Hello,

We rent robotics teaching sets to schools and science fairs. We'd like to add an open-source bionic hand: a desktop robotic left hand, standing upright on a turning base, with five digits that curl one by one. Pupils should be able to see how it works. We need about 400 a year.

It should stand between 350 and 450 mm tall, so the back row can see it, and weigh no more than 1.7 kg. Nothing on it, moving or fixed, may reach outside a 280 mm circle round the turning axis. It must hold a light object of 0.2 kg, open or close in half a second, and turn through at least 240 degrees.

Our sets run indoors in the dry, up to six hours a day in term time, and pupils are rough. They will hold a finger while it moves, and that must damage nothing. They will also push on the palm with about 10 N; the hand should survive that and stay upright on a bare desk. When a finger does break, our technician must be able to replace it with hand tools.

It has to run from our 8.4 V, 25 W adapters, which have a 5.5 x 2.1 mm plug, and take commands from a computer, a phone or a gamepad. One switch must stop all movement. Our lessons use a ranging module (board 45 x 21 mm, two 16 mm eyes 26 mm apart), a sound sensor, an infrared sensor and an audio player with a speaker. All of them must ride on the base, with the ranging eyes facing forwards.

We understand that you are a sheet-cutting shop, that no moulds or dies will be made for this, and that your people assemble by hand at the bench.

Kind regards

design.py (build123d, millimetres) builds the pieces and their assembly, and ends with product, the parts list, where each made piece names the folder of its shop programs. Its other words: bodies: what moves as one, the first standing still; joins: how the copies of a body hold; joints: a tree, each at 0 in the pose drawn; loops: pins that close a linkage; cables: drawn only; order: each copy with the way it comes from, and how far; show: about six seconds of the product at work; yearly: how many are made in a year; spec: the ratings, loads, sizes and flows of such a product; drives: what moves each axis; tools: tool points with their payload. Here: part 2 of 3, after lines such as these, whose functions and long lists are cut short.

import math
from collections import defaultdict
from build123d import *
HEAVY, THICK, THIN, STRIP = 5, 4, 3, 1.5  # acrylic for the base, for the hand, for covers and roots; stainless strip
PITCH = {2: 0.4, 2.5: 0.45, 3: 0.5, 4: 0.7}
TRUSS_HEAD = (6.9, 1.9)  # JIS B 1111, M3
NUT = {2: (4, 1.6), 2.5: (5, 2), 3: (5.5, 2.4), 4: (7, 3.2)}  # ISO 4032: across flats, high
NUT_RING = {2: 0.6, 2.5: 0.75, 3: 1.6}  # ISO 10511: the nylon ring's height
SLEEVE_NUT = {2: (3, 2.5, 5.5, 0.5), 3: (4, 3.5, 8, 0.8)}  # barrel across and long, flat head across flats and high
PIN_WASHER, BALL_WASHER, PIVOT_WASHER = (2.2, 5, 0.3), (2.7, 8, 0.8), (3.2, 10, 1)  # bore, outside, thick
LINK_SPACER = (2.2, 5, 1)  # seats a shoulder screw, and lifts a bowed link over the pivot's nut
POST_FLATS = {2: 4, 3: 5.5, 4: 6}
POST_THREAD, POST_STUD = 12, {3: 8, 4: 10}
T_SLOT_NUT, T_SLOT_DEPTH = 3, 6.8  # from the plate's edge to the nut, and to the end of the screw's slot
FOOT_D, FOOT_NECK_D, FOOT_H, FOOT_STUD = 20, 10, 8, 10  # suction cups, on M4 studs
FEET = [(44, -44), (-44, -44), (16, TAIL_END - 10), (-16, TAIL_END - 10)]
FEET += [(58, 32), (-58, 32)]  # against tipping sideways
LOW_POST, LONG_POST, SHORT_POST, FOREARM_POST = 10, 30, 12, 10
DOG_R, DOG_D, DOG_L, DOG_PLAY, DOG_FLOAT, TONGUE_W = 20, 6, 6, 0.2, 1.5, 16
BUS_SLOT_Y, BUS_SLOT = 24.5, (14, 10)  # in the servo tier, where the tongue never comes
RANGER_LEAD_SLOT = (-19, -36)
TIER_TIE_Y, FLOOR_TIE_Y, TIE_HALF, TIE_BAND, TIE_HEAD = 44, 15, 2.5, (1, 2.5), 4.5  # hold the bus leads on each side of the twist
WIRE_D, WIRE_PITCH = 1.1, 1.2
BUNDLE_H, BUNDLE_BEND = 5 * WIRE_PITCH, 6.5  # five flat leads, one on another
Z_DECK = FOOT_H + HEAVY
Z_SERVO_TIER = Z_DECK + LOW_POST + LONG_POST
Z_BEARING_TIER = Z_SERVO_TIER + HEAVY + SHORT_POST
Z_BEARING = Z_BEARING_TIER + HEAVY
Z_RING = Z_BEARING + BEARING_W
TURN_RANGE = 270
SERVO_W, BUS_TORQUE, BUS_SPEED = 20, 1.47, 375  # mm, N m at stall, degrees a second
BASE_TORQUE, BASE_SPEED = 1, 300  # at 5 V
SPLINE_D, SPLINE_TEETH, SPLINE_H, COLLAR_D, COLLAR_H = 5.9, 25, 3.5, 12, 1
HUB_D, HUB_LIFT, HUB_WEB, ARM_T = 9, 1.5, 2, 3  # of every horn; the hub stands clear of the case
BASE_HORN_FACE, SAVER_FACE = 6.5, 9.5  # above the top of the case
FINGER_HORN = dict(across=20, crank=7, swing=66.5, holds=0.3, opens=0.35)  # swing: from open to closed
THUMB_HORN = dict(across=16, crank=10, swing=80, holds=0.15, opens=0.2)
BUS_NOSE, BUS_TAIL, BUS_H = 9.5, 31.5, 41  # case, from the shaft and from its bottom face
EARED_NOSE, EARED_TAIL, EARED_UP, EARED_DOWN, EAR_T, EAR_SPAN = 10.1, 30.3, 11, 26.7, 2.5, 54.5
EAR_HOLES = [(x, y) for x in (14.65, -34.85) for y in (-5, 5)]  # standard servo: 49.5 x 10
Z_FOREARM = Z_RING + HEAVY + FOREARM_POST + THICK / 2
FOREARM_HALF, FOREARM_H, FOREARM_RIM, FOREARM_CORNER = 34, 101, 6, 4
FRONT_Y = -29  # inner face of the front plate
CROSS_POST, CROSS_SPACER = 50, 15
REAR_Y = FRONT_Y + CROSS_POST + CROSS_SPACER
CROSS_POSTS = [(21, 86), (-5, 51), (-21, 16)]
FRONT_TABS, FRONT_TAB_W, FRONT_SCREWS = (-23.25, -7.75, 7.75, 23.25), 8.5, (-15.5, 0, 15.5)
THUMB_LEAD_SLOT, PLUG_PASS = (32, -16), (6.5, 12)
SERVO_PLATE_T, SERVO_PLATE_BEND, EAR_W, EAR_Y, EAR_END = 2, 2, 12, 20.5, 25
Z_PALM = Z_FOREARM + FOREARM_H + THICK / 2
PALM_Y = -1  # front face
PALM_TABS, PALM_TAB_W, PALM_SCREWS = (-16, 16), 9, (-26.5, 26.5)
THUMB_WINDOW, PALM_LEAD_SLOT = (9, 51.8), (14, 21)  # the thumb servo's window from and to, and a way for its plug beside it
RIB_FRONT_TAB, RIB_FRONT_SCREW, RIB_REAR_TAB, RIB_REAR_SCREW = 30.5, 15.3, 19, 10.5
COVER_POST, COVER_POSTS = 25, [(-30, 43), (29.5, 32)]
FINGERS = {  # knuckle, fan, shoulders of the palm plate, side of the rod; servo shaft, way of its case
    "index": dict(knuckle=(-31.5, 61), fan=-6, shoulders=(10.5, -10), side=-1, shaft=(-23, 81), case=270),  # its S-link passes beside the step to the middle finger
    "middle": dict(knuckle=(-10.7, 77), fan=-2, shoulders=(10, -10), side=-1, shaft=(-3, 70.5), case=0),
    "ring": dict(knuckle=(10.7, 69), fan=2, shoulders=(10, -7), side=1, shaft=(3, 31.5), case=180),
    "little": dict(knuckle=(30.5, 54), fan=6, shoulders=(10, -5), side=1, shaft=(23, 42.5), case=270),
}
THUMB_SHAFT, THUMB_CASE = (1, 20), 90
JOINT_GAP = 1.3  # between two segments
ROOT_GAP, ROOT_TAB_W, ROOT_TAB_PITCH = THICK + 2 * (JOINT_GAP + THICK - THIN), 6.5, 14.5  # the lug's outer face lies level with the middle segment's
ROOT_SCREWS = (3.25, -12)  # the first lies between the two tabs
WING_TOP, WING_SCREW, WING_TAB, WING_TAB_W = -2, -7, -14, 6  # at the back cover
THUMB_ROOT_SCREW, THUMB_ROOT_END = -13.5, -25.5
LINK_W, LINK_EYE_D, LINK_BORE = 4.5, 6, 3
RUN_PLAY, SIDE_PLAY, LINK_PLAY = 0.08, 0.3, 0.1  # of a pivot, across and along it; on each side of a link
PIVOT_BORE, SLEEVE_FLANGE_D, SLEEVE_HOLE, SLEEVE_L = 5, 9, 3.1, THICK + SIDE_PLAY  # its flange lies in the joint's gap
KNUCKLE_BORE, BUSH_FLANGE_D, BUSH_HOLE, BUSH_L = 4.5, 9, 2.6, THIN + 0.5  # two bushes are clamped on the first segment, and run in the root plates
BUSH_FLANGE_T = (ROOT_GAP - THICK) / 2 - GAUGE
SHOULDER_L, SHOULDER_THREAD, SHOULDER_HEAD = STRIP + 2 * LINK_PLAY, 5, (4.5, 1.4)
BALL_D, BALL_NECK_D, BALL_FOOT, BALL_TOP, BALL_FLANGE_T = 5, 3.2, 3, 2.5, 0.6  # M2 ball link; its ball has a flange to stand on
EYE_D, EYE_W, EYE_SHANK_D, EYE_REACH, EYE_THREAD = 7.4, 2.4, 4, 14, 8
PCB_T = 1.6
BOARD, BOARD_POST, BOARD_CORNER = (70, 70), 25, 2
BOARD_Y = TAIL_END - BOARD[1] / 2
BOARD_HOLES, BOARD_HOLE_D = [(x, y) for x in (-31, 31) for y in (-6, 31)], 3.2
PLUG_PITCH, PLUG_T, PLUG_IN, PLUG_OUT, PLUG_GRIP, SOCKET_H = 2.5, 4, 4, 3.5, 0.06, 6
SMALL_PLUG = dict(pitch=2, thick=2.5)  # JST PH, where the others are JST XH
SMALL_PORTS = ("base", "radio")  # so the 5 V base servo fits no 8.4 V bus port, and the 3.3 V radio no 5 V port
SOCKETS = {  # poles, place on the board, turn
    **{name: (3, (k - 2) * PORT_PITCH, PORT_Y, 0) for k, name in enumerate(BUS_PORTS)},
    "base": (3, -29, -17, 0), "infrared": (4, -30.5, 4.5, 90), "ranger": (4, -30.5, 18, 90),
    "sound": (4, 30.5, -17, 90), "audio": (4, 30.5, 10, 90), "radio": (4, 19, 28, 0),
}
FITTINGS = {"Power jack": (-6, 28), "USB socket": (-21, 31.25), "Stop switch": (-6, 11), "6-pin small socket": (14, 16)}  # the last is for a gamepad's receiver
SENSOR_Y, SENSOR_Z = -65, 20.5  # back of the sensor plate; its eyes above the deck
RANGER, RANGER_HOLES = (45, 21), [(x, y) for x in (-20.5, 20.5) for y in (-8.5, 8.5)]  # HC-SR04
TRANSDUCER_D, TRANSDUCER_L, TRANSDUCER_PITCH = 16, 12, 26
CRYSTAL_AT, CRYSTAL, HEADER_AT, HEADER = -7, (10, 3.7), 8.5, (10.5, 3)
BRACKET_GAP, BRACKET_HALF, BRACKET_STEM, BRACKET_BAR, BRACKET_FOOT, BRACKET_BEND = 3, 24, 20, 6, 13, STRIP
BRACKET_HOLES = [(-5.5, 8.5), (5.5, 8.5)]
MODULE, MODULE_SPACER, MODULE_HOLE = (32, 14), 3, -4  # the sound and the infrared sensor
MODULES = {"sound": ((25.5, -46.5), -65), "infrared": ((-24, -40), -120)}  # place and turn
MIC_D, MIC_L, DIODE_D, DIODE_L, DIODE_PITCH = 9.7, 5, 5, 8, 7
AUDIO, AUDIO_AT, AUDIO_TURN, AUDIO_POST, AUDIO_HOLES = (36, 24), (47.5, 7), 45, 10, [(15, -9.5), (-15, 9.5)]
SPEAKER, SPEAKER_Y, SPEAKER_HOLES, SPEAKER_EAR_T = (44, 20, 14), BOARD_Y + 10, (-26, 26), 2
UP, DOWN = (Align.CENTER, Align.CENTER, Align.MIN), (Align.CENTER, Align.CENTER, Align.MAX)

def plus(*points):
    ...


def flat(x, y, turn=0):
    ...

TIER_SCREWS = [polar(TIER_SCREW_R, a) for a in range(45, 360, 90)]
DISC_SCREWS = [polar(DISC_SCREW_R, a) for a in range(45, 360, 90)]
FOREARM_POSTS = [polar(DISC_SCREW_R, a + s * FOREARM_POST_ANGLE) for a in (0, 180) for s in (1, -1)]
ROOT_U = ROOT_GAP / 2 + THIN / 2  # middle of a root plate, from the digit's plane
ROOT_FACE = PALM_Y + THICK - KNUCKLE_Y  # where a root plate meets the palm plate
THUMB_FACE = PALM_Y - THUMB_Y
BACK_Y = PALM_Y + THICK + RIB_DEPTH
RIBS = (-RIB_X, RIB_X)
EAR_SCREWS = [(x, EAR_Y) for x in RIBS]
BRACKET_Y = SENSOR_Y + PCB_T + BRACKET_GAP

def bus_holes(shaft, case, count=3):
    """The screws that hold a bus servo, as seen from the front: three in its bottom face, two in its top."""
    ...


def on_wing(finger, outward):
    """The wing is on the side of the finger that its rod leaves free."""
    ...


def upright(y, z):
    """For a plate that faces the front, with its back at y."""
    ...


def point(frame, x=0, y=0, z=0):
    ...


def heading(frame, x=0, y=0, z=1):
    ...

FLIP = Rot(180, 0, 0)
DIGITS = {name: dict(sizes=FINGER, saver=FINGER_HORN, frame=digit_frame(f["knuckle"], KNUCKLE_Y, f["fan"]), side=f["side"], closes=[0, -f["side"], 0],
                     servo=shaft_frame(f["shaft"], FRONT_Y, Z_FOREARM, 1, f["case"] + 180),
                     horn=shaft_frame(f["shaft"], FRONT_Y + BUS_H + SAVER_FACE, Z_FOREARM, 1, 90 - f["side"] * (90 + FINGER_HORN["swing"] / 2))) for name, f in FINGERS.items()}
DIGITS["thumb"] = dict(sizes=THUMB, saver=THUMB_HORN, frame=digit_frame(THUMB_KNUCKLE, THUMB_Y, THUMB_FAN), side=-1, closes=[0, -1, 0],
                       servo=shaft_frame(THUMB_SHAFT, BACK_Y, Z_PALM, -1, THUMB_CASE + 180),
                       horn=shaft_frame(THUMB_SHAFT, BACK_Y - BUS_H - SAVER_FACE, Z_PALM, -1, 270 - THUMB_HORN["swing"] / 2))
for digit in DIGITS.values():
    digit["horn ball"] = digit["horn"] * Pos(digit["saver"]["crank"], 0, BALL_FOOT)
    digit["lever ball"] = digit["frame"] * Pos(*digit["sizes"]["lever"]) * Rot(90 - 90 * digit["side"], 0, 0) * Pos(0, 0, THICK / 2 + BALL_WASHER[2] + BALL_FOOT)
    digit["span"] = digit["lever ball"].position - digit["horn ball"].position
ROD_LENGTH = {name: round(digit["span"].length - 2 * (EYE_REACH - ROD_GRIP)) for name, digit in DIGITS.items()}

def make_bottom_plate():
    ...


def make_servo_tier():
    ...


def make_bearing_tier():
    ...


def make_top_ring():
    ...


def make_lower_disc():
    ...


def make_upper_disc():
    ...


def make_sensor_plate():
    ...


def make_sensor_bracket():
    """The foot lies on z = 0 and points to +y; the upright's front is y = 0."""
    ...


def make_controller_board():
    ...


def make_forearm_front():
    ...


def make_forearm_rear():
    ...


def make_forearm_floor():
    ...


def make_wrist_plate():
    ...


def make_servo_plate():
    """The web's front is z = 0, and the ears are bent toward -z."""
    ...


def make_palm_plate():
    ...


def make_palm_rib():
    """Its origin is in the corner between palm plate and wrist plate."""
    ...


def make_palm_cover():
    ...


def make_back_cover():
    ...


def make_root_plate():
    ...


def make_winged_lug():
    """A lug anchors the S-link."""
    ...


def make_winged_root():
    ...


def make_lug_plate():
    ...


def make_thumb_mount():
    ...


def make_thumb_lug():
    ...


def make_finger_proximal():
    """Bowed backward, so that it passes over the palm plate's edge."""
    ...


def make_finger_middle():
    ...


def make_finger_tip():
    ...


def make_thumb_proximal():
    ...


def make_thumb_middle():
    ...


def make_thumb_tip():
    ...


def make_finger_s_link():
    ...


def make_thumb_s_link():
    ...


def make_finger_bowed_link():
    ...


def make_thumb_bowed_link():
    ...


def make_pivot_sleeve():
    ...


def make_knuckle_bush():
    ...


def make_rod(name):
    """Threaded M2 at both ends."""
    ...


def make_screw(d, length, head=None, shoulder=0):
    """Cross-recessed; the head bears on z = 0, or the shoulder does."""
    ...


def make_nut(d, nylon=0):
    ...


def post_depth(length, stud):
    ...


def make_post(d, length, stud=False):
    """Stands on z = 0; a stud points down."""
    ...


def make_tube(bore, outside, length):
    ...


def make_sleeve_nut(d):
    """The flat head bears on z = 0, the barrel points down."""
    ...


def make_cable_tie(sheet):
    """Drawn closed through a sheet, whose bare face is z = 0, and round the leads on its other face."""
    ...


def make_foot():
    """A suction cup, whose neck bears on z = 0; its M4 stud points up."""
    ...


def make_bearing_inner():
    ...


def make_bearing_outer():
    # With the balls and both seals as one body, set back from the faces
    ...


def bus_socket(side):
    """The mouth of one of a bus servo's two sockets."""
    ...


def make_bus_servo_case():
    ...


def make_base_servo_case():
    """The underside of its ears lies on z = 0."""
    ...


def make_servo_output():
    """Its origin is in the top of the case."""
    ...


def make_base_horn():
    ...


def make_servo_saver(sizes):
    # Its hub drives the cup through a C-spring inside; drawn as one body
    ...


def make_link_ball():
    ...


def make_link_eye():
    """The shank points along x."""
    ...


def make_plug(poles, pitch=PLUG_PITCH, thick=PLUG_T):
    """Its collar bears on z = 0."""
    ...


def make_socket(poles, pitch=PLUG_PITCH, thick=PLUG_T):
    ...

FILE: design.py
def module_board(size, holes, hole_d, chips):
    """A bought module, with its larger parts as blocks (x, y, long, wide, high); a negative height is underneath."""
    with BuildPart() as module:
        with BuildSketch():
            RectangleRounded(*size, 1)
            with Locations(*holes):
                Circle(hole_d / 2, mode=Mode.SUBTRACT)
        extrude(amount=PCB_T)
        for x, y, long, wide, high in chips:
            with Locations((x, y, PCB_T if high > 0 else 0)):
                Box(long, wide, abs(high), align=UP if high > 0 else DOWN)
    return module.part


def make_ranger_board():
    pins = [((k - 1.5) * PLUG_PITCH, HEADER_AT, 1.2, 1.2, 2) for k in range(4)]
    with BuildPart() as ranger:
        add(module_board(RANGER, RANGER_HOLES, 2.2, [(-12, 0, 9, 4, -1.6), (12, 0, 9, 4, -1.6), *pins]))
        with BuildSketch(Plane.XY.offset(PCB_T)):
            with Locations((0, CRYSTAL_AT)):
                SlotOverall(*CRYSTAL)
        extrude(amount=3.5)
    return ranger.part


def make_can(d, length, rim, recess):
    with BuildPart() as can:
        Cylinder(d / 2, length, align=UP)
        with Locations((0, 0, length)):
            Hole(d / 2 - rim, recess)
    return can.part


def make_sensor_board():
    """Of the sound and of the infrared sensor: a trimmer, a comparator and a lamp."""
    return module_board(MODULE, [(MODULE_HOLE, 0)], 3.2, [(4, 3.3, 7, 7, 6), (11.5, 3.5, 5, 4, 1.6), (3, -4.5, 3.2, 1.6, 1)])


def make_diode():
    with BuildPart() as diode:
        Cylinder(DIODE_D / 2, DIODE_L, align=UP)
        fillet(diode.edges().filter_by(GeomType.CIRCLE).sort_by(Axis.Z)[-1], DIODE_D / 2 - 0.1)
    return diode.part


def make_audio_board():
    """The player stands on two rows of pins, with its card holder on top."""
    pins = [((k - 3.5) * PLUG_PITCH, y, 0.8, 0.8, 5.5) for k in range(8) for y in (-9, 9)]
    with BuildPart() as audio:
        add(module_board(AUDIO, AUDIO_HOLES, 2.2, [(0, 0, 15, 15, 5.7), *pins]))
        with Locations((0, 0, PCB_T + 2.5)):
            Box(21, 21, 1.2, align=UP)
        with Locations((7.5, 0, PCB_T + 4.7)):
            Box(8, 11.5, 1, mode=Mode.SUBTRACT)
    return audio.part


def make_radio_module():
    """Stands in its socket like a plug."""
    with BuildPart() as radio:
        add(make_plug(4, **SMALL_PLUG))
        with Locations((0, 0, PLUG_OUT)):
            Box(14, PCB_T, 12, align=UP)
            with Locations((0, 1.5, 1.5)):
                Box(11, 2, 8, align=UP)
    return radio.part


def make_power_jack():
    """Its mouth faces +y."""
    with BuildPart() as jack:
        Box(9, 14, 11, align=UP)
        with Locations(Pos(0, 7, 6.5) * Rot(-90, 0, 0)):
            Cylinder(3.1, 9, align=DOWN, mode=Mode.SUBTRACT)
            Cylinder(1, 10, align=DOWN)
    return jack.part


def make_usb_socket():
    """Its mouth faces +y."""
    with BuildPart() as usb:
        Box(9, 7.5, 3.2, align=UP)
        with BuildSketch(Pos(0, 3.75, 1.6) * Rot(-90, 0, 0)):
            SlotOverall(8.2, 2.4)
        extrude(amount=-6, mode=Mode.SUBTRACT)
    return usb.part


def make_stop_switch():
    """A toggle switch with its lever up."""
    with BuildPart() as switch:
        Box(13, 8, 9.5, align=UP)
        with Locations((0, 0, 9.5)):
            Cylinder(3, 8, align=UP)
        with Locations(Pos(0, 0, 15) * Rot(0, 12, 0)):
            Cylinder(1.5, 12, align=UP)
    return switch.part


def make_speaker():
    with BuildPart() as speaker:
        with BuildSketch():
            RectangleRounded(*SPEAKER[:2], 3)
        extrude(amount=SPEAKER[2])
        with BuildSketch():
            SlotCenterToCenter(SPEAKER_HOLES[1] - SPEAKER_HOLES[0], 8)
            with Locations(*[(x, 0) for x in SPEAKER_HOLES]):
                Circle(1.6, mode=Mode.SUBTRACT)
        extrude(amount=SPEAKER_EAR_T)
        with BuildSketch(Plane.XY.offset(SPEAKER[2])):
            SlotOverall(SPEAKER[0] - 8, SPEAKER[1] - 5)
        extrude(amount=-1.5, mode=Mode.SUBTRACT)
    return speaker.part


# ================================================================ where each copy lies, and the order of assembly
PLACES, BODIES = defaultdict(list), defaultdict(list, base=[])
JOINS, JOINTS, LOOPS, DRIVES, MOUTHS = [], [], [], [], {}
ABOVE, BELOW, FRONT, BEHIND = [0, 0, 1], [0, 0, -1], [0, -1, 0], [0, 1, 0]


def place(piece, frame, body):
    PLACES[piece].append(frame)
    BODIES[body].append(copy := f"{piece}-{len(PLACES[piece])}")
    return copy


def step(copies, way=None, travel=30):
    return {"put": copies} | ({"from": way, "travel": travel} if way else {})


def fit(piece, frames, body, travel=30, way=None):
    """The step that brings copies in along their own z, as screws go."""
    return step([place(piece, frame, body) for frame in frames], way or heading(frames[0]), travel)


def aside(name, steps, way, travel):
    return [{"group": name, "steps": steps}, step(["@" + name], way, travel)]


def on(frame, spots, z=0, flip=False):
    return [frame * Pos(x, y, z) * (FLIP if flip else Pos()) for x, y in spots]


def joint(name, kind, parent, body, at, axis, **more):
    JOINTS.append({"name": name, "type": kind, "on": parent, "moves": body, "at": at, "axis": axis, **more})


def slotted(d, length, mouths, slide=1, grip=THICK, lane=None):
    """Each nut goes sideways into its slot, after coming down a lane if room is short, and its screw follows at once.
    A mouth lies on the edge of its plate, with z toward the screw's head and x across the sheet."""
    steps = []
    for mouth in mouths:
        nut = place(f"M{d} nut", mouth * Pos(0, 0, -T_SLOT_NUT) * FLIP, "forearm")
        steps += [{"put": [nut], "path": [heading(mouth, slide * NUT[d][0], 0, 0), lane]} if lane else step([nut], heading(mouth, slide, 0, 0), 6),
                  fit(f"M{d}x{length} screw", [mouth * Pos(0, 0, grip)], "forearm", 14)]
    return steps


def tied(piece, frame, sheet, body):
    tie = place(piece, frame, body)
    JOINS.append([tie, sheet, "tie"])
    return {"put": [tie], "in_place": "tied"}


def series(name, poles):
    """The kind of plug and socket at that end of a lead."""
    return f"{poles}-pin small" if name.removesuffix(" port") in SMALL_PORTS else f"{poles}-pin"


def plugged(name, poles, mouth, socket, body, piece=None):
    plug = place(piece or f"{series(name, poles)} plug", mouth, body)
    JOINS.append([plug, socket, "press"])  # it is held by its contacts' springs and a friction ramp
    MOUTHS[name] = mouth
    return step([plug], heading(mouth), 8)


def connector(name, poles, frame, board, piece=None):
    socket = place(f"{series(name, poles)} socket", frame, "base")
    JOINS.append([socket, board, "solder"])
    return [step([socket], heading(frame), 10), plugged(name, poles, frame * Pos(0, 0, SOCKET_H), socket, "base", piece)]


def servo(name, kind, case_frame, horn_piece, horn_frame, face, carrier, body, axis, limits, rating):
    top = horn_frame * Pos(0, 0, -face)
    case, output = place(f"{kind} case", case_frame, carrier), place(f"{kind} output", top, body)
    joint(name, "hinge", carrier, body, point(horn_frame), axis, range=limits)
    DRIVES.append({"joint": name, "by": [case, output], **dict(zip(("rated", "peak", "speed"), rating)), "brake": False})
    return case, [step([case, output]), fit(horn_piece, [horn_frame], body, 10), fit("M3x6 screw", [top * Pos(0, 0, COLLAR_H + SPLINE_H + HUB_WEB)], body, 12)]


def build_deck():
    """The bottom plate, with all that stands on it."""
    deck, under = Pos(0, 0, Z_DECK), Pos(0, 0, FOOT_H)
    steps = [fit("Bottom plate", [under], "base"), fit("Suction foot", on(under, FEET), "base", way=BELOW), fit("M4 nut", on(deck, FEET), "base")]

    for name, (at, turn) in MODULES.items():
        module, hole = deck * flat(*at, turn), [(MODULE_HOLE, 0)]
        nose = module * Pos(MODULE[0] / 2, 0, MIC_D / 2 + 0.5) * Rot(0, 90, 0)
        steps += [fit("M3x14 screw", on(module, hole, -HEAVY, True), "base"), fit("M3 spacer", on(module, hole), "base")]
        board = place(f"{name.title()} board", module * Pos(0, 0, MODULE_SPACER), "base")
        eyes = [("Microphone", 0)] if name == "sound" else [("Infrared emitter", -DIODE_PITCH / 2), ("Infrared receiver", DIODE_PITCH / 2)]
        unit = step([board, *[place(piece, nose * Pos(0, y), "base") for piece, y in eyes]])
        steps += aside(f"{name} sensor", [unit, *connector(f"{name} end", 3, module * Pos(-12, 0, MODULE_SPACER + PCB_T) * Rot(0, 0, 90), board)], ABOVE, 40)
        steps += [fit("M3 nut", on(module, hole, MODULE_SPACER + PCB_T), "base")]

    face = upright(SENSOR_Y, Z_DECK + SENSOR_Z)
    ranger = place("Ranger board", face * Pos(0, 0, -PCB_T), "base")
    cans = [place("Ranger transducer", at, "base") for at in on(face, [(-TRANSDUCER_PITCH / 2, 0), (TRANSDUCER_PITCH / 2, 0)])]
    low, high, behind = RANGER_HOLES[::2], RANGER_HOLES[1::2], PCB_T + BRACKET_GAP
    steps += aside("sensor head", [
        step([ranger, *cans]), *connector("ranger end", 4, face * Pos(0, HEADER_AT - SOCKET_H + 2, -PCB_T - PLUG_T / 2 - 1) * Rot(-90, 0, 0), ranger),
        fit("Sensor plate", [upright(SENSOR_Y, Z_DECK)], "base"),
        fit("M2x8 screw", on(face, high, THIN), "base"), fit("M2 nut", on(face, high, -PCB_T, True), "base"),
        fit("M2x12 screw", on(face, low, THIN), "base"), fit("M2 spacer", on(face, low, -PCB_T, True), "base"),
        fit("Sensor bracket", [Pos(0, BRACKET_Y, Z_DECK)], "base", way=BEHIND), fit("M2 nut", on(face, low, -behind - STRIP, True), "base")], ABOVE, 50)
    feet = [(x, BRACKET_Y + y) for x, y in BRACKET_HOLES]
    steps += [fit("M3x10 screw", on(under, feet, 0, True), "base"), fit("M3 nut", on(deck, feet, STRIP), "base", 6)]

    audio = deck * flat(*AUDIO_AT, AUDIO_TURN)
    steps += [fit("M2x10 post", on(audio, AUDIO_HOLES), "base"), fit("M2x8 screw", on(audio, AUDIO_HOLES, -HEAVY, True), "base")]
    board, top = place("Audio board", audio * Pos(0, 0, AUDIO_POST), "base"), audio * Pos(0, 0, AUDIO_POST + PCB_T)
    steps += aside("audio player", [step([board]), *connector("audio end", 4, top * flat(14.5, 3, 90), board), *connector("speaker end", 2, top * flat(-14.5, -4, 90), board)], ABOVE, 40)
    steps += [fit("M2x5 screw", on(top, AUDIO_HOLES), "base")]

    ears = [(x, SPEAKER_Y) for x in SPEAKER_HOLES]
    steps += [fit("Speaker", [deck * Pos(0, SPEAKER_Y)], "base"), fit("M3x10 screw", on(under, ears, 0, True), "base"), fit("M3 nut", on(deck, ears, SPEAKER_EAR_T), "base")]

    posts = deck * Pos(0, BOARD_Y)
    steps += [fit("M3x25 post", on(posts, BOARD_HOLES), "base"), fit("M3x10 screw", on(posts, BOARD_HOLES, -HEAVY, True), "base")]
    board, top = place("Controller board", posts * Pos(0, 0, BOARD_POST), "base"), posts * Pos(0, 0, BOARD_POST + PCB_T)
    sockets = [s for name, (poles, *at) in SOCKETS.items() for s in connector(f"{name} port", poles, top * flat(*at), board, "Radio module" if name == "radio" else None)]
    fittings = [place(name, top * Pos(*at), "base") for name, at in FITTINGS.items()]
    JOINS.extend([fitting, board, "solder"] for fitting in fittings)
    return steps + aside("controller", [step([board]), step(fittings, ABOVE, 10), *sockets], ABOVE, 40) + [fit("M3x6 screw", on(top, BOARD_HOLES), "base")]


def build_turntable():
    """The tiers, the base servo, and the bearing between its two discs."""
    level = lambda z: Pos(0, 0, z)
    steps = [fit("M4x10 stud post", on(level(Z_DECK + LOW_POST), TIER_SCREWS, 0, True), "base", 50, ABOVE), fit("M4x10 screw", on(level(FOOT_H), TIER_SCREWS, 0, True), "base"),
             fit("M4x30 post", on(level(Z_DECK + LOW_POST), TIER_SCREWS), "base", 50)]
    ears = level(Z_SERVO_TIER - EAR_T) * Rot(0, 0, 90)
    arm = ears * Pos(0, 0, EARED_UP + BASE_HORN_FACE) * Rot(0, 0, 180)
    _, unit = servo("base turn", "Base servo", ears, "Base horn", arm, BASE_HORN_FACE, "base", "forearm", ABOVE, [-TURN_RANGE / 2, TURN_RANGE / 2],
                    (round(BASE_TORQUE / 3, 2), BASE_TORQUE, BASE_SPEED))  # rated: a third of stall
    steps += aside("servo tier", [unit[0], fit("Servo tier", [level(Z_SERVO_TIER)], "base"), fit("M3x12 screw", on(ears, EAR_HOLES, EAR_T + HEAVY), "base"),
                                  fit("M3 lock nut", on(ears, EAR_HOLES, 0, True), "base", 35), *unit[1:],
                                  fit("Drive pin", [arm * Pos(DOG_R, 0)], "forearm"), fit("M3x10 screw", [arm * Pos(DOG_R, 0, DOG_L)], "forearm"),
                                  tied("Tier tie", Pos(0, TIER_TIE_Y, Z_SERVO_TIER + HEAVY) * FLIP, "Servo tier-1", "base")], ABOVE, 60)
    steps += [fit("M4x12 stud post", on(level(Z_SERVO_TIER + HEAVY), TIER_SCREWS), "base"), fit("Bearing tier", [level(Z_BEARING_TIER)], "base")]
    low, top = level(Z_BEARING_TIER), level(Z_RING + HEAVY)
    steps += aside("turntable", [
        fit("Lower disc", [low], "forearm"), step([place("Bearing outer ring", level(Z_BEARING), "base"), place("Bearing inner ring", level(Z_BEARING), "forearm")], ABOVE),
        fit("Upper disc", [level(Z_RING)], "forearm"), fit("M3x25 screw", on(top, DISC_SCREWS), "forearm"), fit("M3 lock nut", on(low, DISC_SCREWS, 0, True), "forearm"),
        fit("M3x25 screw", on(low, FOREARM_POSTS, 0, True), "forearm"), fit("M3x10 post", on(top, FOREARM_POSTS), "forearm")], ABOVE, 40)
    return steps + [fit("Top ring", [level(Z_RING)], "base", 40), fit("M4x25 screw", on(top, TIER_SCREWS), "base")]


def build_digit(name):
    """A digit with its root plates and its rod, pinned together on the bench; then the steps that fasten it to the palm."""
    digit, thumb = DIGITS[name], name == "thumb"
    s, frame, kind = digit["sizes"], digit["frame"], "Thumb" if thumb else "Finger"
    first, second, third, s_link, bowed, rod, horn = (f"{name} {part}" for part in ("proximal", "middle segment", "tip", "S-link", "bowed link", "rod", "horn"))
    at = lambda spot, across=0: frame * Pos(*spot, across)
    pip, dip, half = s["pip"], plus(s["pip"], s["dip"]), THICK / 2
    pin, tail, inner = plus(pip, s["pin"]), plus(dip, s["tail"]), half + JOINT_GAP
    outer = inner + THICK
    over, under = outer + LINK_SPACER[2], -half - LINK_SPACER[2]  # where the shoulder screws seat
    axis, inward = heading(frame), heading(frame, z=-1)

    # The screws in sleeve nuts and horns have a dry locking patch, since liquid locker crazes acrylic; a flat spanner holds a nut in the joint's gap
    def pinned(piece, origin, pivot, spot, body):
        return [fit(piece, [at(origin, -half)], body), fit("M2 sleeve nut", [at(spot, half)], body, 8), fit("Link spacer", [at(spot, -half) * FLIP], body, 8),
                fit("M3 sleeve nut", [at(pivot, -half) * FLIP], body, 8), fit("Pivot sleeve", [at(pivot, inner) * FLIP], body, 12, axis)]

    def pivot(spot, body):
        return [fit("Pivot washer", [at(spot, inner + SLEEVE_L)], body, 12), fit("M3x10 screw", [at(spot, inner + SLEEVE_L + PIVOT_WASHER[2])], body, 14)]

    steps = [*pinned(f"{kind} proximal", (0, 0), pip, s["ear"], first), *pinned(f"{kind} tip", dip, dip, tail, third),
             fit(f"{kind} bowed link", [at(s["ear"], under - LINK_PLAY - STRIP)], bowed, way=inward),
             fit("Shoulder screw", [at(s["ear"], under) * FLIP], first), fit("Shoulder screw", [at(tail, under) * FLIP], third),
             *aside(f"{second} with nut", [fit(f"{kind} middle", [at(pip, inner)], second), fit("M2 sleeve nut", [at(pin, inner) * FLIP], second, 8)], axis, 30),
             *pivot(pip, first), *pivot(dip, third), fit("M2x8 screw", [at(plus(pip, s["stop"]), outer)], second)]

    lever, crank, along = digit["lever ball"], digit["horn ball"], digit["span"].normalized()
    face = lever * Pos(0, 0, -BALL_FOOT - BALL_WASHER[2])
    steps += [fit("M2 washer", [face * Pos(0, 0, -THICK) * FLIP], first, 8), fit("M2x14 screw", [face * Pos(0, 0, -THICK - PIN_WASHER[2]) * FLIP], first), fit("Ball washer", [face], first, 12)]
    ends = []
    for ball, way, body in ((lever, -along, first), (crank, along, horn)):
        eye = Plane(origin=ball.position, x_dir=way, z_dir=Vector(heading(ball)) - way * way.dot(Vector(heading(ball)))).location
        ends += [step([place("M2 nut", eye * Pos(EYE_REACH, 0, 0) * Rot(0, 90, 0), rod)], list(-way), 15),  # locks the rod
                 step([place("Link eye", eye, rod), place("Link ball", ball, body)], list(-way), 15)]
    start = crank.position + along * (digit["span"].length - ROD_LENGTH[name]) / 2
    steps += aside(f"{name} rod with eyes", [step([place(f"{name.title()} rod", Plane(origin=start, z_dir=along).location, rod)]), *ends], heading(lever), 15)
    steps += [fit("M2 lock nut", [lever * Pos(0, 0, BALL_TOP)], first, 8)]

    flange = half + BUSH_FLANGE_T
    bolt = frame * FLIP if name == "middle" else frame  # the middle finger's knuckle screw points away from the index finger's S-link
    root_plate, lug = ("Thumb mount", "Thumb lug") if thumb else ("Root plate", "Winged lug") if digit["side"] < 0 else ("Winged root", "Lug plate")
    steps += [fit("Knuckle bush", [at((0, 0), flange) * FLIP], first, way=axis), fit("Knuckle bush", [at((0, 0), -flange)], first, way=inward),
              fit(root_plate, [at((0, 0), -ROOT_GAP / 2 - THIN)], "forearm", way=inward), fit(lug, [at((0, 0), ROOT_GAP / 2)], "forearm"),
              fit("M2.5x20 screw", [bolt * Pos(0, 0, flange + BUSH_L)], first), fit("M2.5 lock nut", [bolt * Pos(0, 0, -flange - BUSH_L) * FLIP], first)]
    steps = aside(name, steps, FRONT if thumb else BEHIND, 60)
    spots = [(THUMB_FACE, THUMB_ROOT_SCREW)] if thumb else [(ROOT_FACE, screw) for screw in reversed(ROOT_SCREWS)]
    for side in (-1, 1):
        steps += slotted(2, 10, [at(spot, side * ROOT_U) * Rot(0, 90 if thumb else -90, 0) for spot in spots],
                         -side if thumb else side, lane=None if thumb else heading(frame, 0, 45, 0))
    steps += [fit("M2 sleeve nut", [at(s["anchor"], ROOT_GAP / 2) * FLIP], "forearm", 4), fit("Link spacer", [at(s["anchor"], outer)], "forearm", 3), fit("Link spacer", [at(pin, outer)], second, 3),
              fit(f"{kind} S-link", [at(s["anchor"], over + LINK_PLAY)], s_link, 15, None if thumb else heading(frame, -0.94, 0.34, 0)),
              fit("Shoulder screw", [at(s["anchor"], over)], "forearm", 6), fit("Shoulder screw", [at(pin, over)], second, 6)]

    # The three joints are coupled; a finger's range ends where its tip comes to the palm cover.
    s_plane, bowed_plane = over + SHOULDER_L / 2, under - SHOULDER_L / 2
    joint(f"{name} knuckle", "hinge", "forearm", first, point(frame), axis, range=[0, 73 if thumb else 42])
    joint(f"{name} middle joint", "hinge", first, second, point(at(pip, inner + half)), axis, range=[0, 68 if thumb else 83])
    joint(f"{name} end joint", "hinge", second, third, point(at(dip, inner + half)), axis, range=[0, 46 if thumb else 57])
    joint(f"{name} S-link pin", "hinge", "forearm", s_link, point(at(s["anchor"], s_plane)), axis)
    joint(f"{name} bowed link pin", "hinge", first, bowed, point(at(s["ear"], bowed_plane)), axis)
    joint(f"{name} rod ball", "ball", horn, rod, point(crank), heading(crank))
    LOOPS.extend([{"between": [s_link, second], "at": point(at(pin, s_plane)), "axis": axis},
                  {"between": [bowed, third], "at": point(at(tail, bowed_plane)), "axis": axis},
                  {"between": [rod, first], "type": "ball", "at": point(lever), "axis": heading(lever)}])
    return steps


def digit_servo(name, side):
    """The servo with its lead plugged into that side; then its horn and the horn's screw."""
    digit = DIGITS[name]
    saver = digit["saver"]
    case, (unit, *horn) = servo(name, "Bus servo", digit["servo"], "Thumb horn" if name == "thumb" else "Digit horn", digit["horn"], SAVER_FACE, "forearm", f"{name} horn",
                                digit["closes"], [0, saver["swing"]], (saver["holds"], saver["opens"], BUS_SPEED))
    return [unit, plugged(f"{name} end", 3, digit["servo"] * bus_socket(side), case, "forearm")], horn


def ball_screw(name, piece):
    return fit(piece, [DIGITS[name]["horn ball"] * Pos(0, 0, BALL_TOP)], f"{name} horn", 14)


def build_wrist(palm, tops):
    """The palm plate on the wrist plate, the ribs behind it, and under them the servo plate, whose screws go on into the ribs."""
    ribs = [Plane(origin=(x - THIN / 2, PALM_Y + THICK, Z_PALM), x_dir=(0, 1, 0), z_dir=(1, 0, 0)).location for x in RIBS]
    return [fit("Wrist plate", [Pos(0, 0, Z_PALM - THICK)], "forearm"), fit("Palm plate", [palm], "forearm", way=ABOVE),
            *slotted(2.5, 10, [Pos(x, PALM_Y + THICK / 2, Z_PALM) * FLIP * Rot(0, 0, 90) for x in PALM_SCREWS]),
            fit("Palm rib", ribs, "forearm", way=BEHIND), *slotted(2.5, 10, on(palm, [(x, RIB_FRONT_SCREW) for x in RIBS])),
            fit("Servo plate", [tops], "forearm", way=BELOW), *slotted(2.5, 12, on(Pos(0, 0, Z_PALM), EAR_SCREWS, 0, True), grip=THICK + SERVO_PLATE_T)]

def build_hand():
    """On the turntable: the forearm from its floor and front plate backward, then the palm and the digits."""
    front, rear, palm = upright(FRONT_Y, Z_FOREARM), upright(REAR_Y, Z_FOREARM), upright(PALM_Y + THICK, Z_PALM)
    tops, floor = upright(FRONT_Y + BUS_H, Z_FOREARM), Pos(0, 0, Z_FOREARM - THICK / 2)
    edge = lambda height: slotted(2.5, 10, [at * Rot(0, 0, 90) for at in on(front, [(x, height) for x in FRONT_SCREWS])])
    steps, horns = [fit("Forearm floor", [floor], "forearm"), fit("M3x8 screw", on(floor, FOREARM_POSTS, THICK), "forearm"),
                    tied("Floor tie", floor * Pos(0, FLOOR_TIE_Y), "Forearm floor-1", "forearm"), fit("Forearm front", [front], "forearm"), *edge(0)], []
    for name, finger in FINGERS.items():
        unit, horn = digit_servo(name, -1 if name == "index" else 1)
        horns += horn
        steps += [*aside(f"{name} servo", unit, BEHIND, 60), fit("M2x10 screw", on(front, bus_holes(finger["shaft"], finger["case"]), THICK), "forearm")]
    steps += [fit("M3x50 post", on(front, CROSS_POSTS, 0, True), "forearm", 60), fit("M3x10 truss screw", on(front, CROSS_POSTS, THICK), "forearm"),
              fit("M3x15 nylon post", on(front, CROSS_POSTS, -CROSS_POST, True), "forearm"), *aside("wrist", build_wrist(palm, tops), BEHIND, 80), *edge(FOREARM_H),
              fit("M2x8 screw", on(tops, [at for f in FINGERS.values() for at in bus_holes(f["shaft"], f["case"], 2)], -SERVO_PLATE_T, True), "forearm"), *horns]

    steps += build_digit("thumb")
    steps += [fit("M3x25 nickel post", on(palm, COVER_POSTS, THICK), "forearm"), fit("M3x10 screw", on(palm, COVER_POSTS, 0, True), "forearm")]
    for name in FINGERS:
        steps += build_digit(name) + [ball_screw(name, "M2x10 screw")]
    back, cover = upright(BACK_Y + THIN, Z_PALM), upright(PALM_Y - COVER_POST, Z_PALM)
    unit, horn = digit_servo("thumb", 1)
    steps += aside("back of the hand", [*unit, *horn, fit("Back cover", [back], "forearm", way=BEHIND),
                                        fit("M2x8 screw", on(back, bus_holes(THUMB_SHAFT, THUMB_CASE), 0, True), "forearm")], BEHIND, 60)
    steps += slotted(2.5, 8, on(back, [(x, RIB_REAR_SCREW) for x in RIBS], THIN, True), grip=THIN)
    steps += slotted(2, 8, [back * flat(*on_wing(f, WING_SCREW), -f["fan"]) * Pos(0, 0, THIN) * FLIP for f in FINGERS.values() if f["side"] > 0], grip=THIN)
    return steps + [ball_screw("thumb", "M2x8 screw"), fit("Palm cover", [cover], "forearm"), fit("M3x8 screw", on(cover, COVER_POSTS, THIN), "forearm"),
                    fit("Forearm rear", [rear * Pos(0, 0, -THICK)], "forearm", way=BEHIND), fit("M3x10 truss screw", on(rear, CROSS_POSTS, -THICK, True), "forearm")]


ORDER = build_deck() + build_turntable() + build_hand()

# ================================================================ leads
# Supply: 8.4 V, 3 A from the adapter into the controller's jack (5.5 x 2.1, 5 A), through its power switch (6 A at 28 V DC; the stop, which cuts every servo), a fuse of 4 A and a transistor against wrong polarity.
#   8.4 V rail, 3 A, of which 2.95 A at the most are drawn: five bus ports, one for each digit, and the step-down converter (1.1 A).
#     A finger's servo takes 0.4 A and the thumb's 0.25 A when its saver opens; each port has a resettable fuse of 0.5 A, which a stalled servo (1.5 A) trips.
#   5 V rail, 3 A, from the converter, of which 1.65 A are drawn: the base servo (base port, 1.3 A stalled), ranger, sound and infrared sensor (a port each),
#     the audio module (audio port), which drives the speaker, and the 3.3 V regulator.
#   3.3 V rail, 0.1 A: the processor, the USB bridge to a computer (behind a TVS array), the radio module in its socket, and the socket for a gamepad's receiver.
# Each servo has its own driver and potentiometer inside, and no brake. Bus leads carry 8.4 V, ground and data.
# Each supply has its own kind of plug. The four 5 V module ports share one pin-out; the sound and the infrared lead leave pin 2 empty.
BUS_CORES = ("white", "black", "white")
Z_HUNG, Z_LAID = Z_SERVO_TIER - BUNDLE_H / 2, Z_FOREARM + THICK / 2 + BUNDLE_H / 2  # the bus leads under the servo tier, and on the forearm floor
MOUTHS["base servo"] = Pos(0, EARED_NOSE - PLUG_OUT, Z_SERVO_TIER - EAR_T - EARED_DOWN + 4) * Rot(-90, 0, 0)  # these two leads are fixed to their units
MOUTHS["speaker"] = Pos(12, SPEAKER_Y - SPEAKER[1] / 2 + PLUG_OUT, Z_DECK + 6) * Rot(90, 0, 0)


def run(body, *stops):
    return [(body, Vector(at), Vector(way).normalized()) for at, way in stops]


def lead(colours, start, stops, finish):
    """Cores side by side from the back of one plug to the back of another; their row follows each bend without twisting."""
    first, last = MOUTHS[start], MOUTHS[finish]
    stops = run(stops[0][0], (point(first, z=PLUG_OUT), heading(first))) + stops + run(stops[-1][0], (point(last, z=PLUG_OUT), heading(last, z=-1)))
    rows = [Vector(heading(first, 1, 0, 0))]
    for (*_, come), (*_, go) in zip(stops, stops[1:]):
        rows.append(rows[-1] - (come + go) * rows[-1].dot(go) / (1 + come.dot(go)))
    poles = Vector(heading(last, 1, 0, 0))
    rows[-1] = poles * math.copysign(1, poles.dot(rows[-1]))
    figures = lambda vector: [round(v, 3) for v in vector]
    return [{"d": WIRE_D, "finish": f"{colour} plastic",
             "through": [[body, figures(at + row * (k - (len(colours) - 1) / 2) * WIRE_PITCH), figures(way)] for (body, at, way), row in zip(stops, rows)]}
            for k, colour in enumerate(colours)]


def bus_lead(name, layer, *stops):
    """From its port into the bundle: under the tier's tie, up behind the servo, along the turntable's axis, under the floor's tie; then to its servo."""
    port, rise = MOUTHS[f"{name} port"].position, BUS_SLOT_Y - 1

    def bundle(body, *path):
        return [(body, at + Vector(1, 0, 0).cross(way) * layer * WIRE_PITCH, way) for _, at, way in run(body, *[((0, y, z), way) for y, z, way in path])]

    gather = run("base", ((port.X, port.Y - 4.5, Z_HUNG + 4), FRONT), ((port.X / 2, port.Y - 14, Z_HUNG - layer * WIRE_PITCH), (-port.X / 12, -1, 0)))
    fixed = bundle("base", (TIER_TIE_Y + 2, Z_HUNG, FRONT), (rise + BUNDLE_BEND, Z_HUNG, FRONT), (rise, Z_HUNG + BUNDLE_BEND, ABOVE), (13, Z_BEARING + 1, (0, -1, 1)))
    turning = bundle("forearm", (0, Z_LAID - BUNDLE_BEND, ABOVE), (BUNDLE_BEND, Z_LAID, BEHIND), (FLOOR_TIE_Y + 2, Z_LAID, BEHIND))
    return lead(BUS_CORES, f"{name} port", gather + fixed + turning + run("forearm", *stops), f"{name} end")


CABLES = [
    *bus_lead("middle", 2, ((1, 32, 125), ABOVE), ((2.5, 32, 183), ABOVE), ((3, 22, 193), FRONT), ((4.5, -12, 193.5), FRONT)),
    *bus_lead("thumb", 1, ((10, 32, 122), (0.3, 0, 1)), ((17, 32, 150), (0.1, 0, 1)), ((23, 20, 160), (1, -0.6, 0.1)), ((37, 9, 168), (0.1, -1, 0.9)),
              ((*THUMB_LEAD_SLOT, Z_PALM - 2), (0, -0.2, 1)), ((27, -18, 222), (-0.6, 0.2, 1)),
              *[((PALM_LEAD_SLOT[0] + 0.5, y, Z_PALM + PALM_LEAD_SLOT[1]), BEHIND) for y in (-3, 9)], ((18.5, 25, 232.5), BEHIND)),
    *bus_lead("index", 0, ((-12, 29, 121), (-1, 0.2, 1)), ((-36, 28, 146), (-0.5, -0.5, 1)), ((-42.5, -12, 174), (0, -1, 0.2))),
    *bus_lead("little", -1, ((16, 29, 112), (1, 0.1, 0.3)), ((38, 21, 122), (0.4, -1, 0.4)), ((43, -13, 136), (0, -1, 0.2))),
    *bus_lead("ring", -2, ((-7, 26, 106.5), (-1, 0, 0.1)), ((-13, 15, 109), FRONT), ((-4.5, -13, 112.5), FRONT)),
    *lead(("brown", "red", "orange"), "base servo", run("base", ((-10, 30, 37), (-0.6, 1, 0.6)), ((-26, 47, 46), (-0.4, 1, 0.6)), ((-29, 56, 55), BEHIND)), "base port"),
    *lead(("red", "white", "green", "black"), "ranger end", run(
        "base", ((-1, -60.4, 57), (-0.3, 0, 1)), ((-10, -50, 65), (-0.7, 1, 0)), ((*RANGER_LEAD_SLOT, 55), BELOW), ((-19, -26, 48), BEHIND), ((-21, 30, 50), BEHIND),
        ((-38, 50, 50), (-0.5, 1, 0)), ((-44, 80, 55), (0, 1, 0.3)), ((-37, 95, 59), (1, 0.2, 0))), "ranger port"),
    *lead(("black", "white", "red"), "infrared end", run(
        "base", ((-20, -20, 37), BEHIND), ((-23, 28, 35), BEHIND), ((-39, 46, 37), (-0.6, 1, 0.2)), ((-43, 70, 48), (0, 1, 0.6)), ((-36, 82, 56), (1, 0.2, 0))), "infrared port"),
    *lead(("black", "yellow", "red"), "sound end", run(
        "base", ((20, -24, 38), BEHIND), ((21, 32, 43), BEHIND), ((21, 54, 48), (0, 1, 0.6)), ((25.5, 60, 54.5), (1, 0.2, 0))), "sound port"),
    *lead(("red", "yellow", "blue", "black"), "audio end", run(
        "base", ((52, 30, 44), (-0.4, 1, 0.1)), ((44, 70, 51), (0, 1, 0.4)), ((37, 87, 58), (-1, 0.2, 0))), "audio port"),
    *lead(("red", "black"), "speaker end", run("base", ((34, 0, 42), (-1, 1, 0)), ((24, 16, 30), (-0.3, 1, -0.7))), "speaker"),
]

if __name__ == "__main__":
    def copies(piece, shape):
        return [frame * shape for frame in PLACES[piece]]

    assembly = Compound(children=[
        *copies("Bottom plate", make_bottom_plate()),  # Bottom plate
        *copies("Servo tier", make_servo_tier()),  # Servo tier
        *copies("Bearing tier", make_bearing_tier()),  # Bearing tier
        *copies("Top ring", make_top_ring()),  # Top ring
        *copies("Lower disc", make_lower_disc()),  # Lower disc
        *copies("Upper disc", make_upper_disc()),  # Upper disc
        *copies("Sensor plate", make_sensor_plate()),  # Sensor plate
        *copies("Sensor bracket", make_sensor_bracket()),  # Sensor bracket
        *copies("Controller board", make_controller_board()),  # Controller board
        *copies("Forearm front", make_forearm_front()),  # Forearm front
        *copies("Forearm rear", make_forearm_rear()),  # Forearm rear
        *copies("Forearm floor", make_forearm_floor()),  # Forearm floor
        *copies("Wrist plate", make_wrist_plate()),  # Wrist plate
        *copies("Servo plate", make_servo_plate()),  # Servo plate
        *copies("Palm rib", make_palm_rib()),  # Palm rib
        *copies("Palm plate", make_palm_plate()),  # Palm plate
        *copies("Palm cover", make_palm_cover()),  # Palm cover
        *copies("Back cover", make_back_cover()),  # Back cover
        *copies("Root plate", make_root_plate()),  # Root plate
        *copies("Lug plate", make_lug_plate()),  # Lug plate
        *copies("Winged root", make_winged_root()),  # Winged root
        *copies("Winged lug", make_winged_lug()),  # Winged lug
        *copies("Thumb mount", make_thumb_mount()),  # Thumb mount
        *copies("Thumb lug", make_thumb_lug()),  # Thumb lug
        *copies("Finger proximal", make_finger_proximal()),  # Finger proximal
        *copies("Finger middle", make_finger_middle()),  # Finger middle
        *copies("Finger tip", make_finger_tip()),  # Finger tip
        *copies("Thumb proximal", make_thumb_proximal()),  # Thumb proximal
        *copies("Thumb middle", make_thumb_middle()),  # Thumb middle
        *copies("Thumb tip", make_thumb_tip()),  # Thumb tip
        *copies("Finger S-link", make_finger_s_link()),  # Finger S-link
        *copies("Finger bowed link", make_finger_bowed_link()),  # Finger bowed link
        *copies("Thumb S-link", make_thumb_s_link()),  # Thumb S-link
        *copies("Thumb bowed link", make_thumb_bowed_link()),  # Thumb bowed link
        *copies("Pivot sleeve", make_pivot_sleeve()),  # Pivot sleeve
        *copies("Knuckle bush", make_knuckle_bush()),  # Knuckle bush
        *copies("Index rod", make_rod("index")),  # Index rod
        *copies("Middle rod", make_rod("middle")),  # Middle rod
        *copies("Ring rod", make_rod("ring")),  # Ring rod
        *copies("Little rod", make_rod("little")),  # Little rod
        *copies("Thumb rod", make_rod("thumb")),  # Thumb rod
        *copies("Bus servo case", make_bus_servo_case()),  # Bus servo case
        *copies("Bus servo output", make_servo_output()),  # Bus servo output
        *copies("Digit horn", make_servo_saver(FINGER_HORN)),  # Digit horn
        *copies("Thumb horn", make_servo_saver(THUMB_HORN)),  # Thumb horn
        *copies("Base servo case", make_base_servo_case()),  # Base servo case
        *copies("Base servo output", make_servo_output()),  # Base servo output
        *copies("Base horn", make_base_horn()),  # Base horn
        *copies("Drive pin", make_tube(3.2, DOG_D, DOG_L)),  # Drive pin
        *copies("Bearing outer ring", make_bearing_outer()),  # Bearing outer ring
        *copies("Bearing inner ring", make_bearing_inner()),  # Bearing inner ring
        *copies("Link eye", make_link_eye()),  # Link eye
        *copies("Link ball", make_link_ball()),  # Link ball
        *copies("Ranger board", make_ranger_board()),  # Ranger board
        *copies("Ranger transducer", make_can(TRANSDUCER_D, TRANSDUCER_L, 1.5, 2.5)),  # Ranger transducer
        *copies("Sound board", make_sensor_board()),  # Sound board
        *copies("Microphone", make_can(MIC_D, MIC_L, 0.6, 0.4)),  # Microphone
        *copies("Infrared board", make_sensor_board()),  # Infrared board
        *copies("Infrared emitter", make_diode()),  # Infrared emitter
        *copies("Infrared receiver", make_diode()),  # Infrared receiver
        *copies("Audio board", make_audio_board()),  # Audio board
        *copies("Radio module", make_radio_module()),  # Radio module
        *copies("Speaker", make_speaker()),  # Speaker
        *copies("2-pin socket", make_socket(2)),  # 2-pin socket
        *copies("3-pin socket", make_socket(3)),  # 3-pin socket
        *copies("4-pin socket", make_socket(4)),  # 4-pin socket
        *copies("3-pin small socket", make_socket(3, **SMALL_PLUG)),  # 3-pin small socket
        *copies("4-pin small socket", make_socket(4, **SMALL_PLUG)),  # 4-pin small socket
        *copies("6-pin small socket", make_socket(6, **SMALL_PLUG)),  # 6-pin small socket
        *copies("Power jack", make_power_jack()),  # Power jack
        *copies("USB socket", make_usb_socket()),  # USB socket
        *copies("Stop switch", make_stop_switch()),  # Stop switch
        *copies("2-pin plug", make_plug(2)),  # 2-pin plug
        *copies("3-pin plug", make_plug(3)),  # 3-pin plug
        *copies("4-pin plug", make_plug(4)),  # 4-pin plug
        *copies("3-pin small plug", make_plug(3, **SMALL_PLUG)),  # 3-pin small plug
        *copies("Suction foot", make_foot()),  # Suction foot
        *copies("M4x30 post", make_post(4, LONG_POST)),  # M4x30 post
        *copies("M4x10 stud post", make_post(4, LOW_POST, True)),  # M4x10 stud post
        *copies("M4x12 stud post", make_post(4, SHORT_POST, True)),  # M4x12 stud post
        *copies("M3x10 post", make_post(3, FOREARM_POST)),  # M3x10 post
        *copies("M3x25 post", make_post(3, BOARD_POST)),  # M3x25 post
        *copies("M3x25 nickel post", make_post(3, COVER_POST)),  # M3x25 nickel post
        *copies("M3x50 post", make_post(3, CROSS_POST)),  # M3x50 post
        *copies("M3x15 nylon post", make_post(3, CROSS_SPACER, True)),  # M3x15 nylon post
        *copies("M2x10 post", make_post(2, AUDIO_POST)),  # M2x10 post
        *copies("M2 spacer", make_tube(2.2, 4, BRACKET_GAP)),  # M2 spacer
        *copies("M3 spacer", make_tube(3.2, 6, MODULE_SPACER)),  # M3 spacer
        *copies("Pivot washer", make_tube(*PIVOT_WASHER)),  # Pivot washer
        *copies("Ball washer", make_tube(*BALL_WASHER)),  # Ball washer
        *copies("M2 washer", make_tube(*PIN_WASHER)),  # M2 washer
        *copies("Link spacer", make_tube(*LINK_SPACER)),  # Link spacer
        *copies("Shoulder screw", make_screw(2, SHOULDER_THREAD, SHOULDER_HEAD, SHOULDER_L)),  # Shoulder screw
        *copies("M3x10 truss screw", make_screw(3, 10, TRUSS_HEAD)),  # M3x10 truss screw
        *copies("M2x5 screw", make_screw(2, 5)),  # M2x5 screw
        *copies("M2x8 screw", make_screw(2, 8)),  # M2x8 screw
        *copies("M2x10 screw", make_screw(2, 10)),  # M2x10 screw
        *copies("M2x12 screw", make_screw(2, 12)),  # M2x12 screw
        *copies("M2x14 screw", make_screw(2, 14)),  # M2x14 screw
        *copies("M2.5x8 screw", make_screw(2.5, 8)),  # M2.5x8 screw
        *copies("M2.5x10 screw", make_screw(2.5, 10)),  # M2.5x10 screw
        *copies("M2.5x12 screw", make_screw(2.5, 12)),  # M2.5x12 screw
        *copies("M2.5x20 screw", make_screw(2.5, 20)),  # M2.5x20 screw
        *copies("M3x6 screw", make_screw(3, 6)),  # M3x6 screw
        *copies("M3x8 screw", make_screw(3, 8)),  # M3x8 screw
        *copies("M3x10 screw", make_screw(3, 10)),  # M3x10 screw
        *copies("M3x12 screw", make_screw(3, 12)),  # M3x12 screw
        *copies("M3x14 screw", make_screw(3, 14)),  # M3x14 screw
        *copies("M3x25 screw", make_screw(3, 25)),  # M3x25 screw
        *copies("M4x10 screw", make_screw(4, 10)),  # M4x10 screw
        *copies("M4x25 screw", make_screw(4, 25)),  # M4x25 screw
        *copies("M2 nut", make_nut(2)),  # M2 nut
        *copies("M2.5 nut", make_nut(2.5)),  # M2.5 nut
        *copies("M3 nut", make_nut(3)),  # M3 nut
        *copies("M4 nut", make_nut(4)),  # M4 nut
        *copies("M2 lock nut", make_nut(2, NUT_RING[2])),  # M2 lock nut
        *copies("M2.5 lock nut", make_nut(2.5, NUT_RING[2.5])),  # M2.5 lock nut
        *copies("M3 lock nut", make_nut(3, NUT_RING[3])),  # M3 lock nut
        *copies("M2 sleeve nut", make_sleeve_nut(2)),  # M2 sleeve nut
        *copies("M3 sleeve nut", make_sleeve_nut(3)),  # M3 sleeve nut
        *copies("Tier tie", make_cable_tie(HEAVY)),  # Tier tie
        *copies("Floor tie", make_cable_tie(THICK)),  # Floor tie
    ])


def made(name, material, finish):
    return {name: {"folder": name.lower().replace(" ", "_").replace("-", "_"), "material": material, "finish": finish}}


def thread(d, start, end, male=False):
    return {"male": male, "d": d, "pitch": PITCH[d], "from": list(start), "to": list(end)}


def bought(name, material, finish, grams, threads=()):
    return {"bought": name, "material": material, "finish": finish, "grams": grams} | ({"threads": list(threads)} if threads else {})


def post(d, length, grams, stud=False, material="brass", finish="brass"):
    top = thread(d, (0, 0, length), (0, 0, length - post_depth(length, stud)))
    low = thread(d, (0, 0, 0), (0, 0, -POST_STUD[d] if stud else post_depth(length, stud)), stud)
    return bought(f"{material} spacer pillar M{d} x {length}, hexagon {POST_FLATS[d]}, {'stud and thread' if stud else 'tapped both ends'}", material, finish, grams,
                  [thread(d, (0, 0, length), (0, 0, 0))] if length <= 2 * POST_THREAD and not stud else [top, low])


ACRYLIC = ["Bottom plate", "Servo tier", "Bearing tier", "Top ring", "Lower disc", "Upper disc", "Sensor plate", "Forearm front", "Forearm rear", "Forearm floor",
           "Wrist plate", "Palm plate", "Palm cover", "Back cover", "Root plate", "Lug plate", "Winged root", "Winged lug", "Thumb mount", "Thumb lug",
           "Finger proximal", "Finger middle", "Finger tip", "Thumb proximal", "Thumb middle", "Thumb tip"]
STAINLESS = ["Finger S-link", "Finger bowed link", "Thumb S-link", "Thumb bowed link", "Sensor bracket", "Index rod", "Middle rod", "Little rod", "Thumb rod"]
BUS_SERVO = f"serial bus servo, digital, metal gears, {BUS_TORQUE} N m, 8.4 V, 1.5 A stalled"
BASE_SERVO = f"hobby servo standard, digital, metal gears, 270 deg, {BASE_TORQUE} N m, 5 V, 1.3 A stalled"
INFRARED = "infrared obstacle sensor module LM393, 5 V 20 mA"
OUTPUT_THREAD = [thread(3, (0, 0, COLLAR_H + SPLINE_H), (0, 0, COLLAR_H + SPLINE_H - 6))]
PIECES = {
    **{k: v for name in ACRYLIC for k, v in made(name, "acrylic", "black plastic").items()},
    **{k: v for name in STAINLESS for k, v in made(name, "stainless steel 304", "stainless steel").items()},
    **made("Ring rod", "stainless steel 303", "stainless steel"), **made("Servo plate", "aluminium 5052-H32", "black anodised"),
    **made("Palm rib", "aluminium 5052-H32", "black anodised"),
    **made("Pivot sleeve", "brass C360", "chrome"), **made("Knuckle bush", "brass C360", "chrome"), **made("Controller board", "FR4", "black plastic"),
    **{name: {"bought": "ISO7045 " + name.split()[0], "finish": "chrome"} for name in PLACES if name.endswith(" screw") and name[0] == "M" and "truss" not in name},
    **{f"M{d} nut": {"bought": f"ISO4032 M{d}", "finish": "chrome"} for d in NUT},
    **{f"M{d} lock nut": {"bought": f"ISO10511 M{d}", "finish": "chrome"} for d in NUT_RING},
    **{f"M{d} sleeve nut": bought(f"sleeve nut M{d}, barrel {across} x {length}, flat hexagon head {flats} x {high}", "steel", "chrome", 0.17 * d * high, [thread(d, (0, 0, high), (0, 0, -length))])
       for d, (across, length, flats, high) in SLEEVE_NUT.items()},
    **{name: bought("nylon cable tie, 2.5 wide and 100 long, drawn round a stack of flat leads", "nylon", "black plastic", 0.2) for name in ("Tier tie", "Floor tie")},
    "M2 washer": {"bought": "ISO7089 M2", "finish": "chrome"}, "Link spacer": bought("spacer washer M2, 5 x 1", "steel", "chrome", 0.12),
    "Ball washer": bought("large washer DIN 9021 M2.5, 8 x 0.8", "steel", "chrome", 0.28), "Pivot washer": bought("large washer M3, 10 x 1", "steel", "chrome", 0.55),
    "Drive pin": bought("aluminium round spacer M3 x 6, plain, outside 6", "aluminium", "aluminium", 0.3),
    "M3x10 truss screw": bought("truss head screw M3 x 10, JIS B 1111", "steel", "chrome", 0.9, [thread(3, (0, 0, 0), (0, 0, -10), True)]),
    "Shoulder screw": bought(f"shoulder screw M2 x {SHOULDER_THREAD}, shoulder {LINK_BORE} x {SHOULDER_L:g}, cross recess", "steel", "chrome", 0.3, [thread(2, (0, 0, 0), (0, 0, -SHOULDER_THREAD), True)]),
    "M2 spacer": bought("round spacer M2 x 3, bore 2.2, outside 4, nylon", "nylon", "black plastic", 0.03),
    "M3 spacer": bought("round spacer M3 x 3, bore 3.2, outside 6, nylon", "nylon", "black plastic", 0.07),
    "M4x30 post": post(4, LONG_POST, 5.9), "M4x10 stud post": post(4, LOW_POST, 2.8, True), "M4x12 stud post": post(4, SHORT_POST, 3.1, True), "M3x25 post": post(3, BOARD_POST, 4.8),
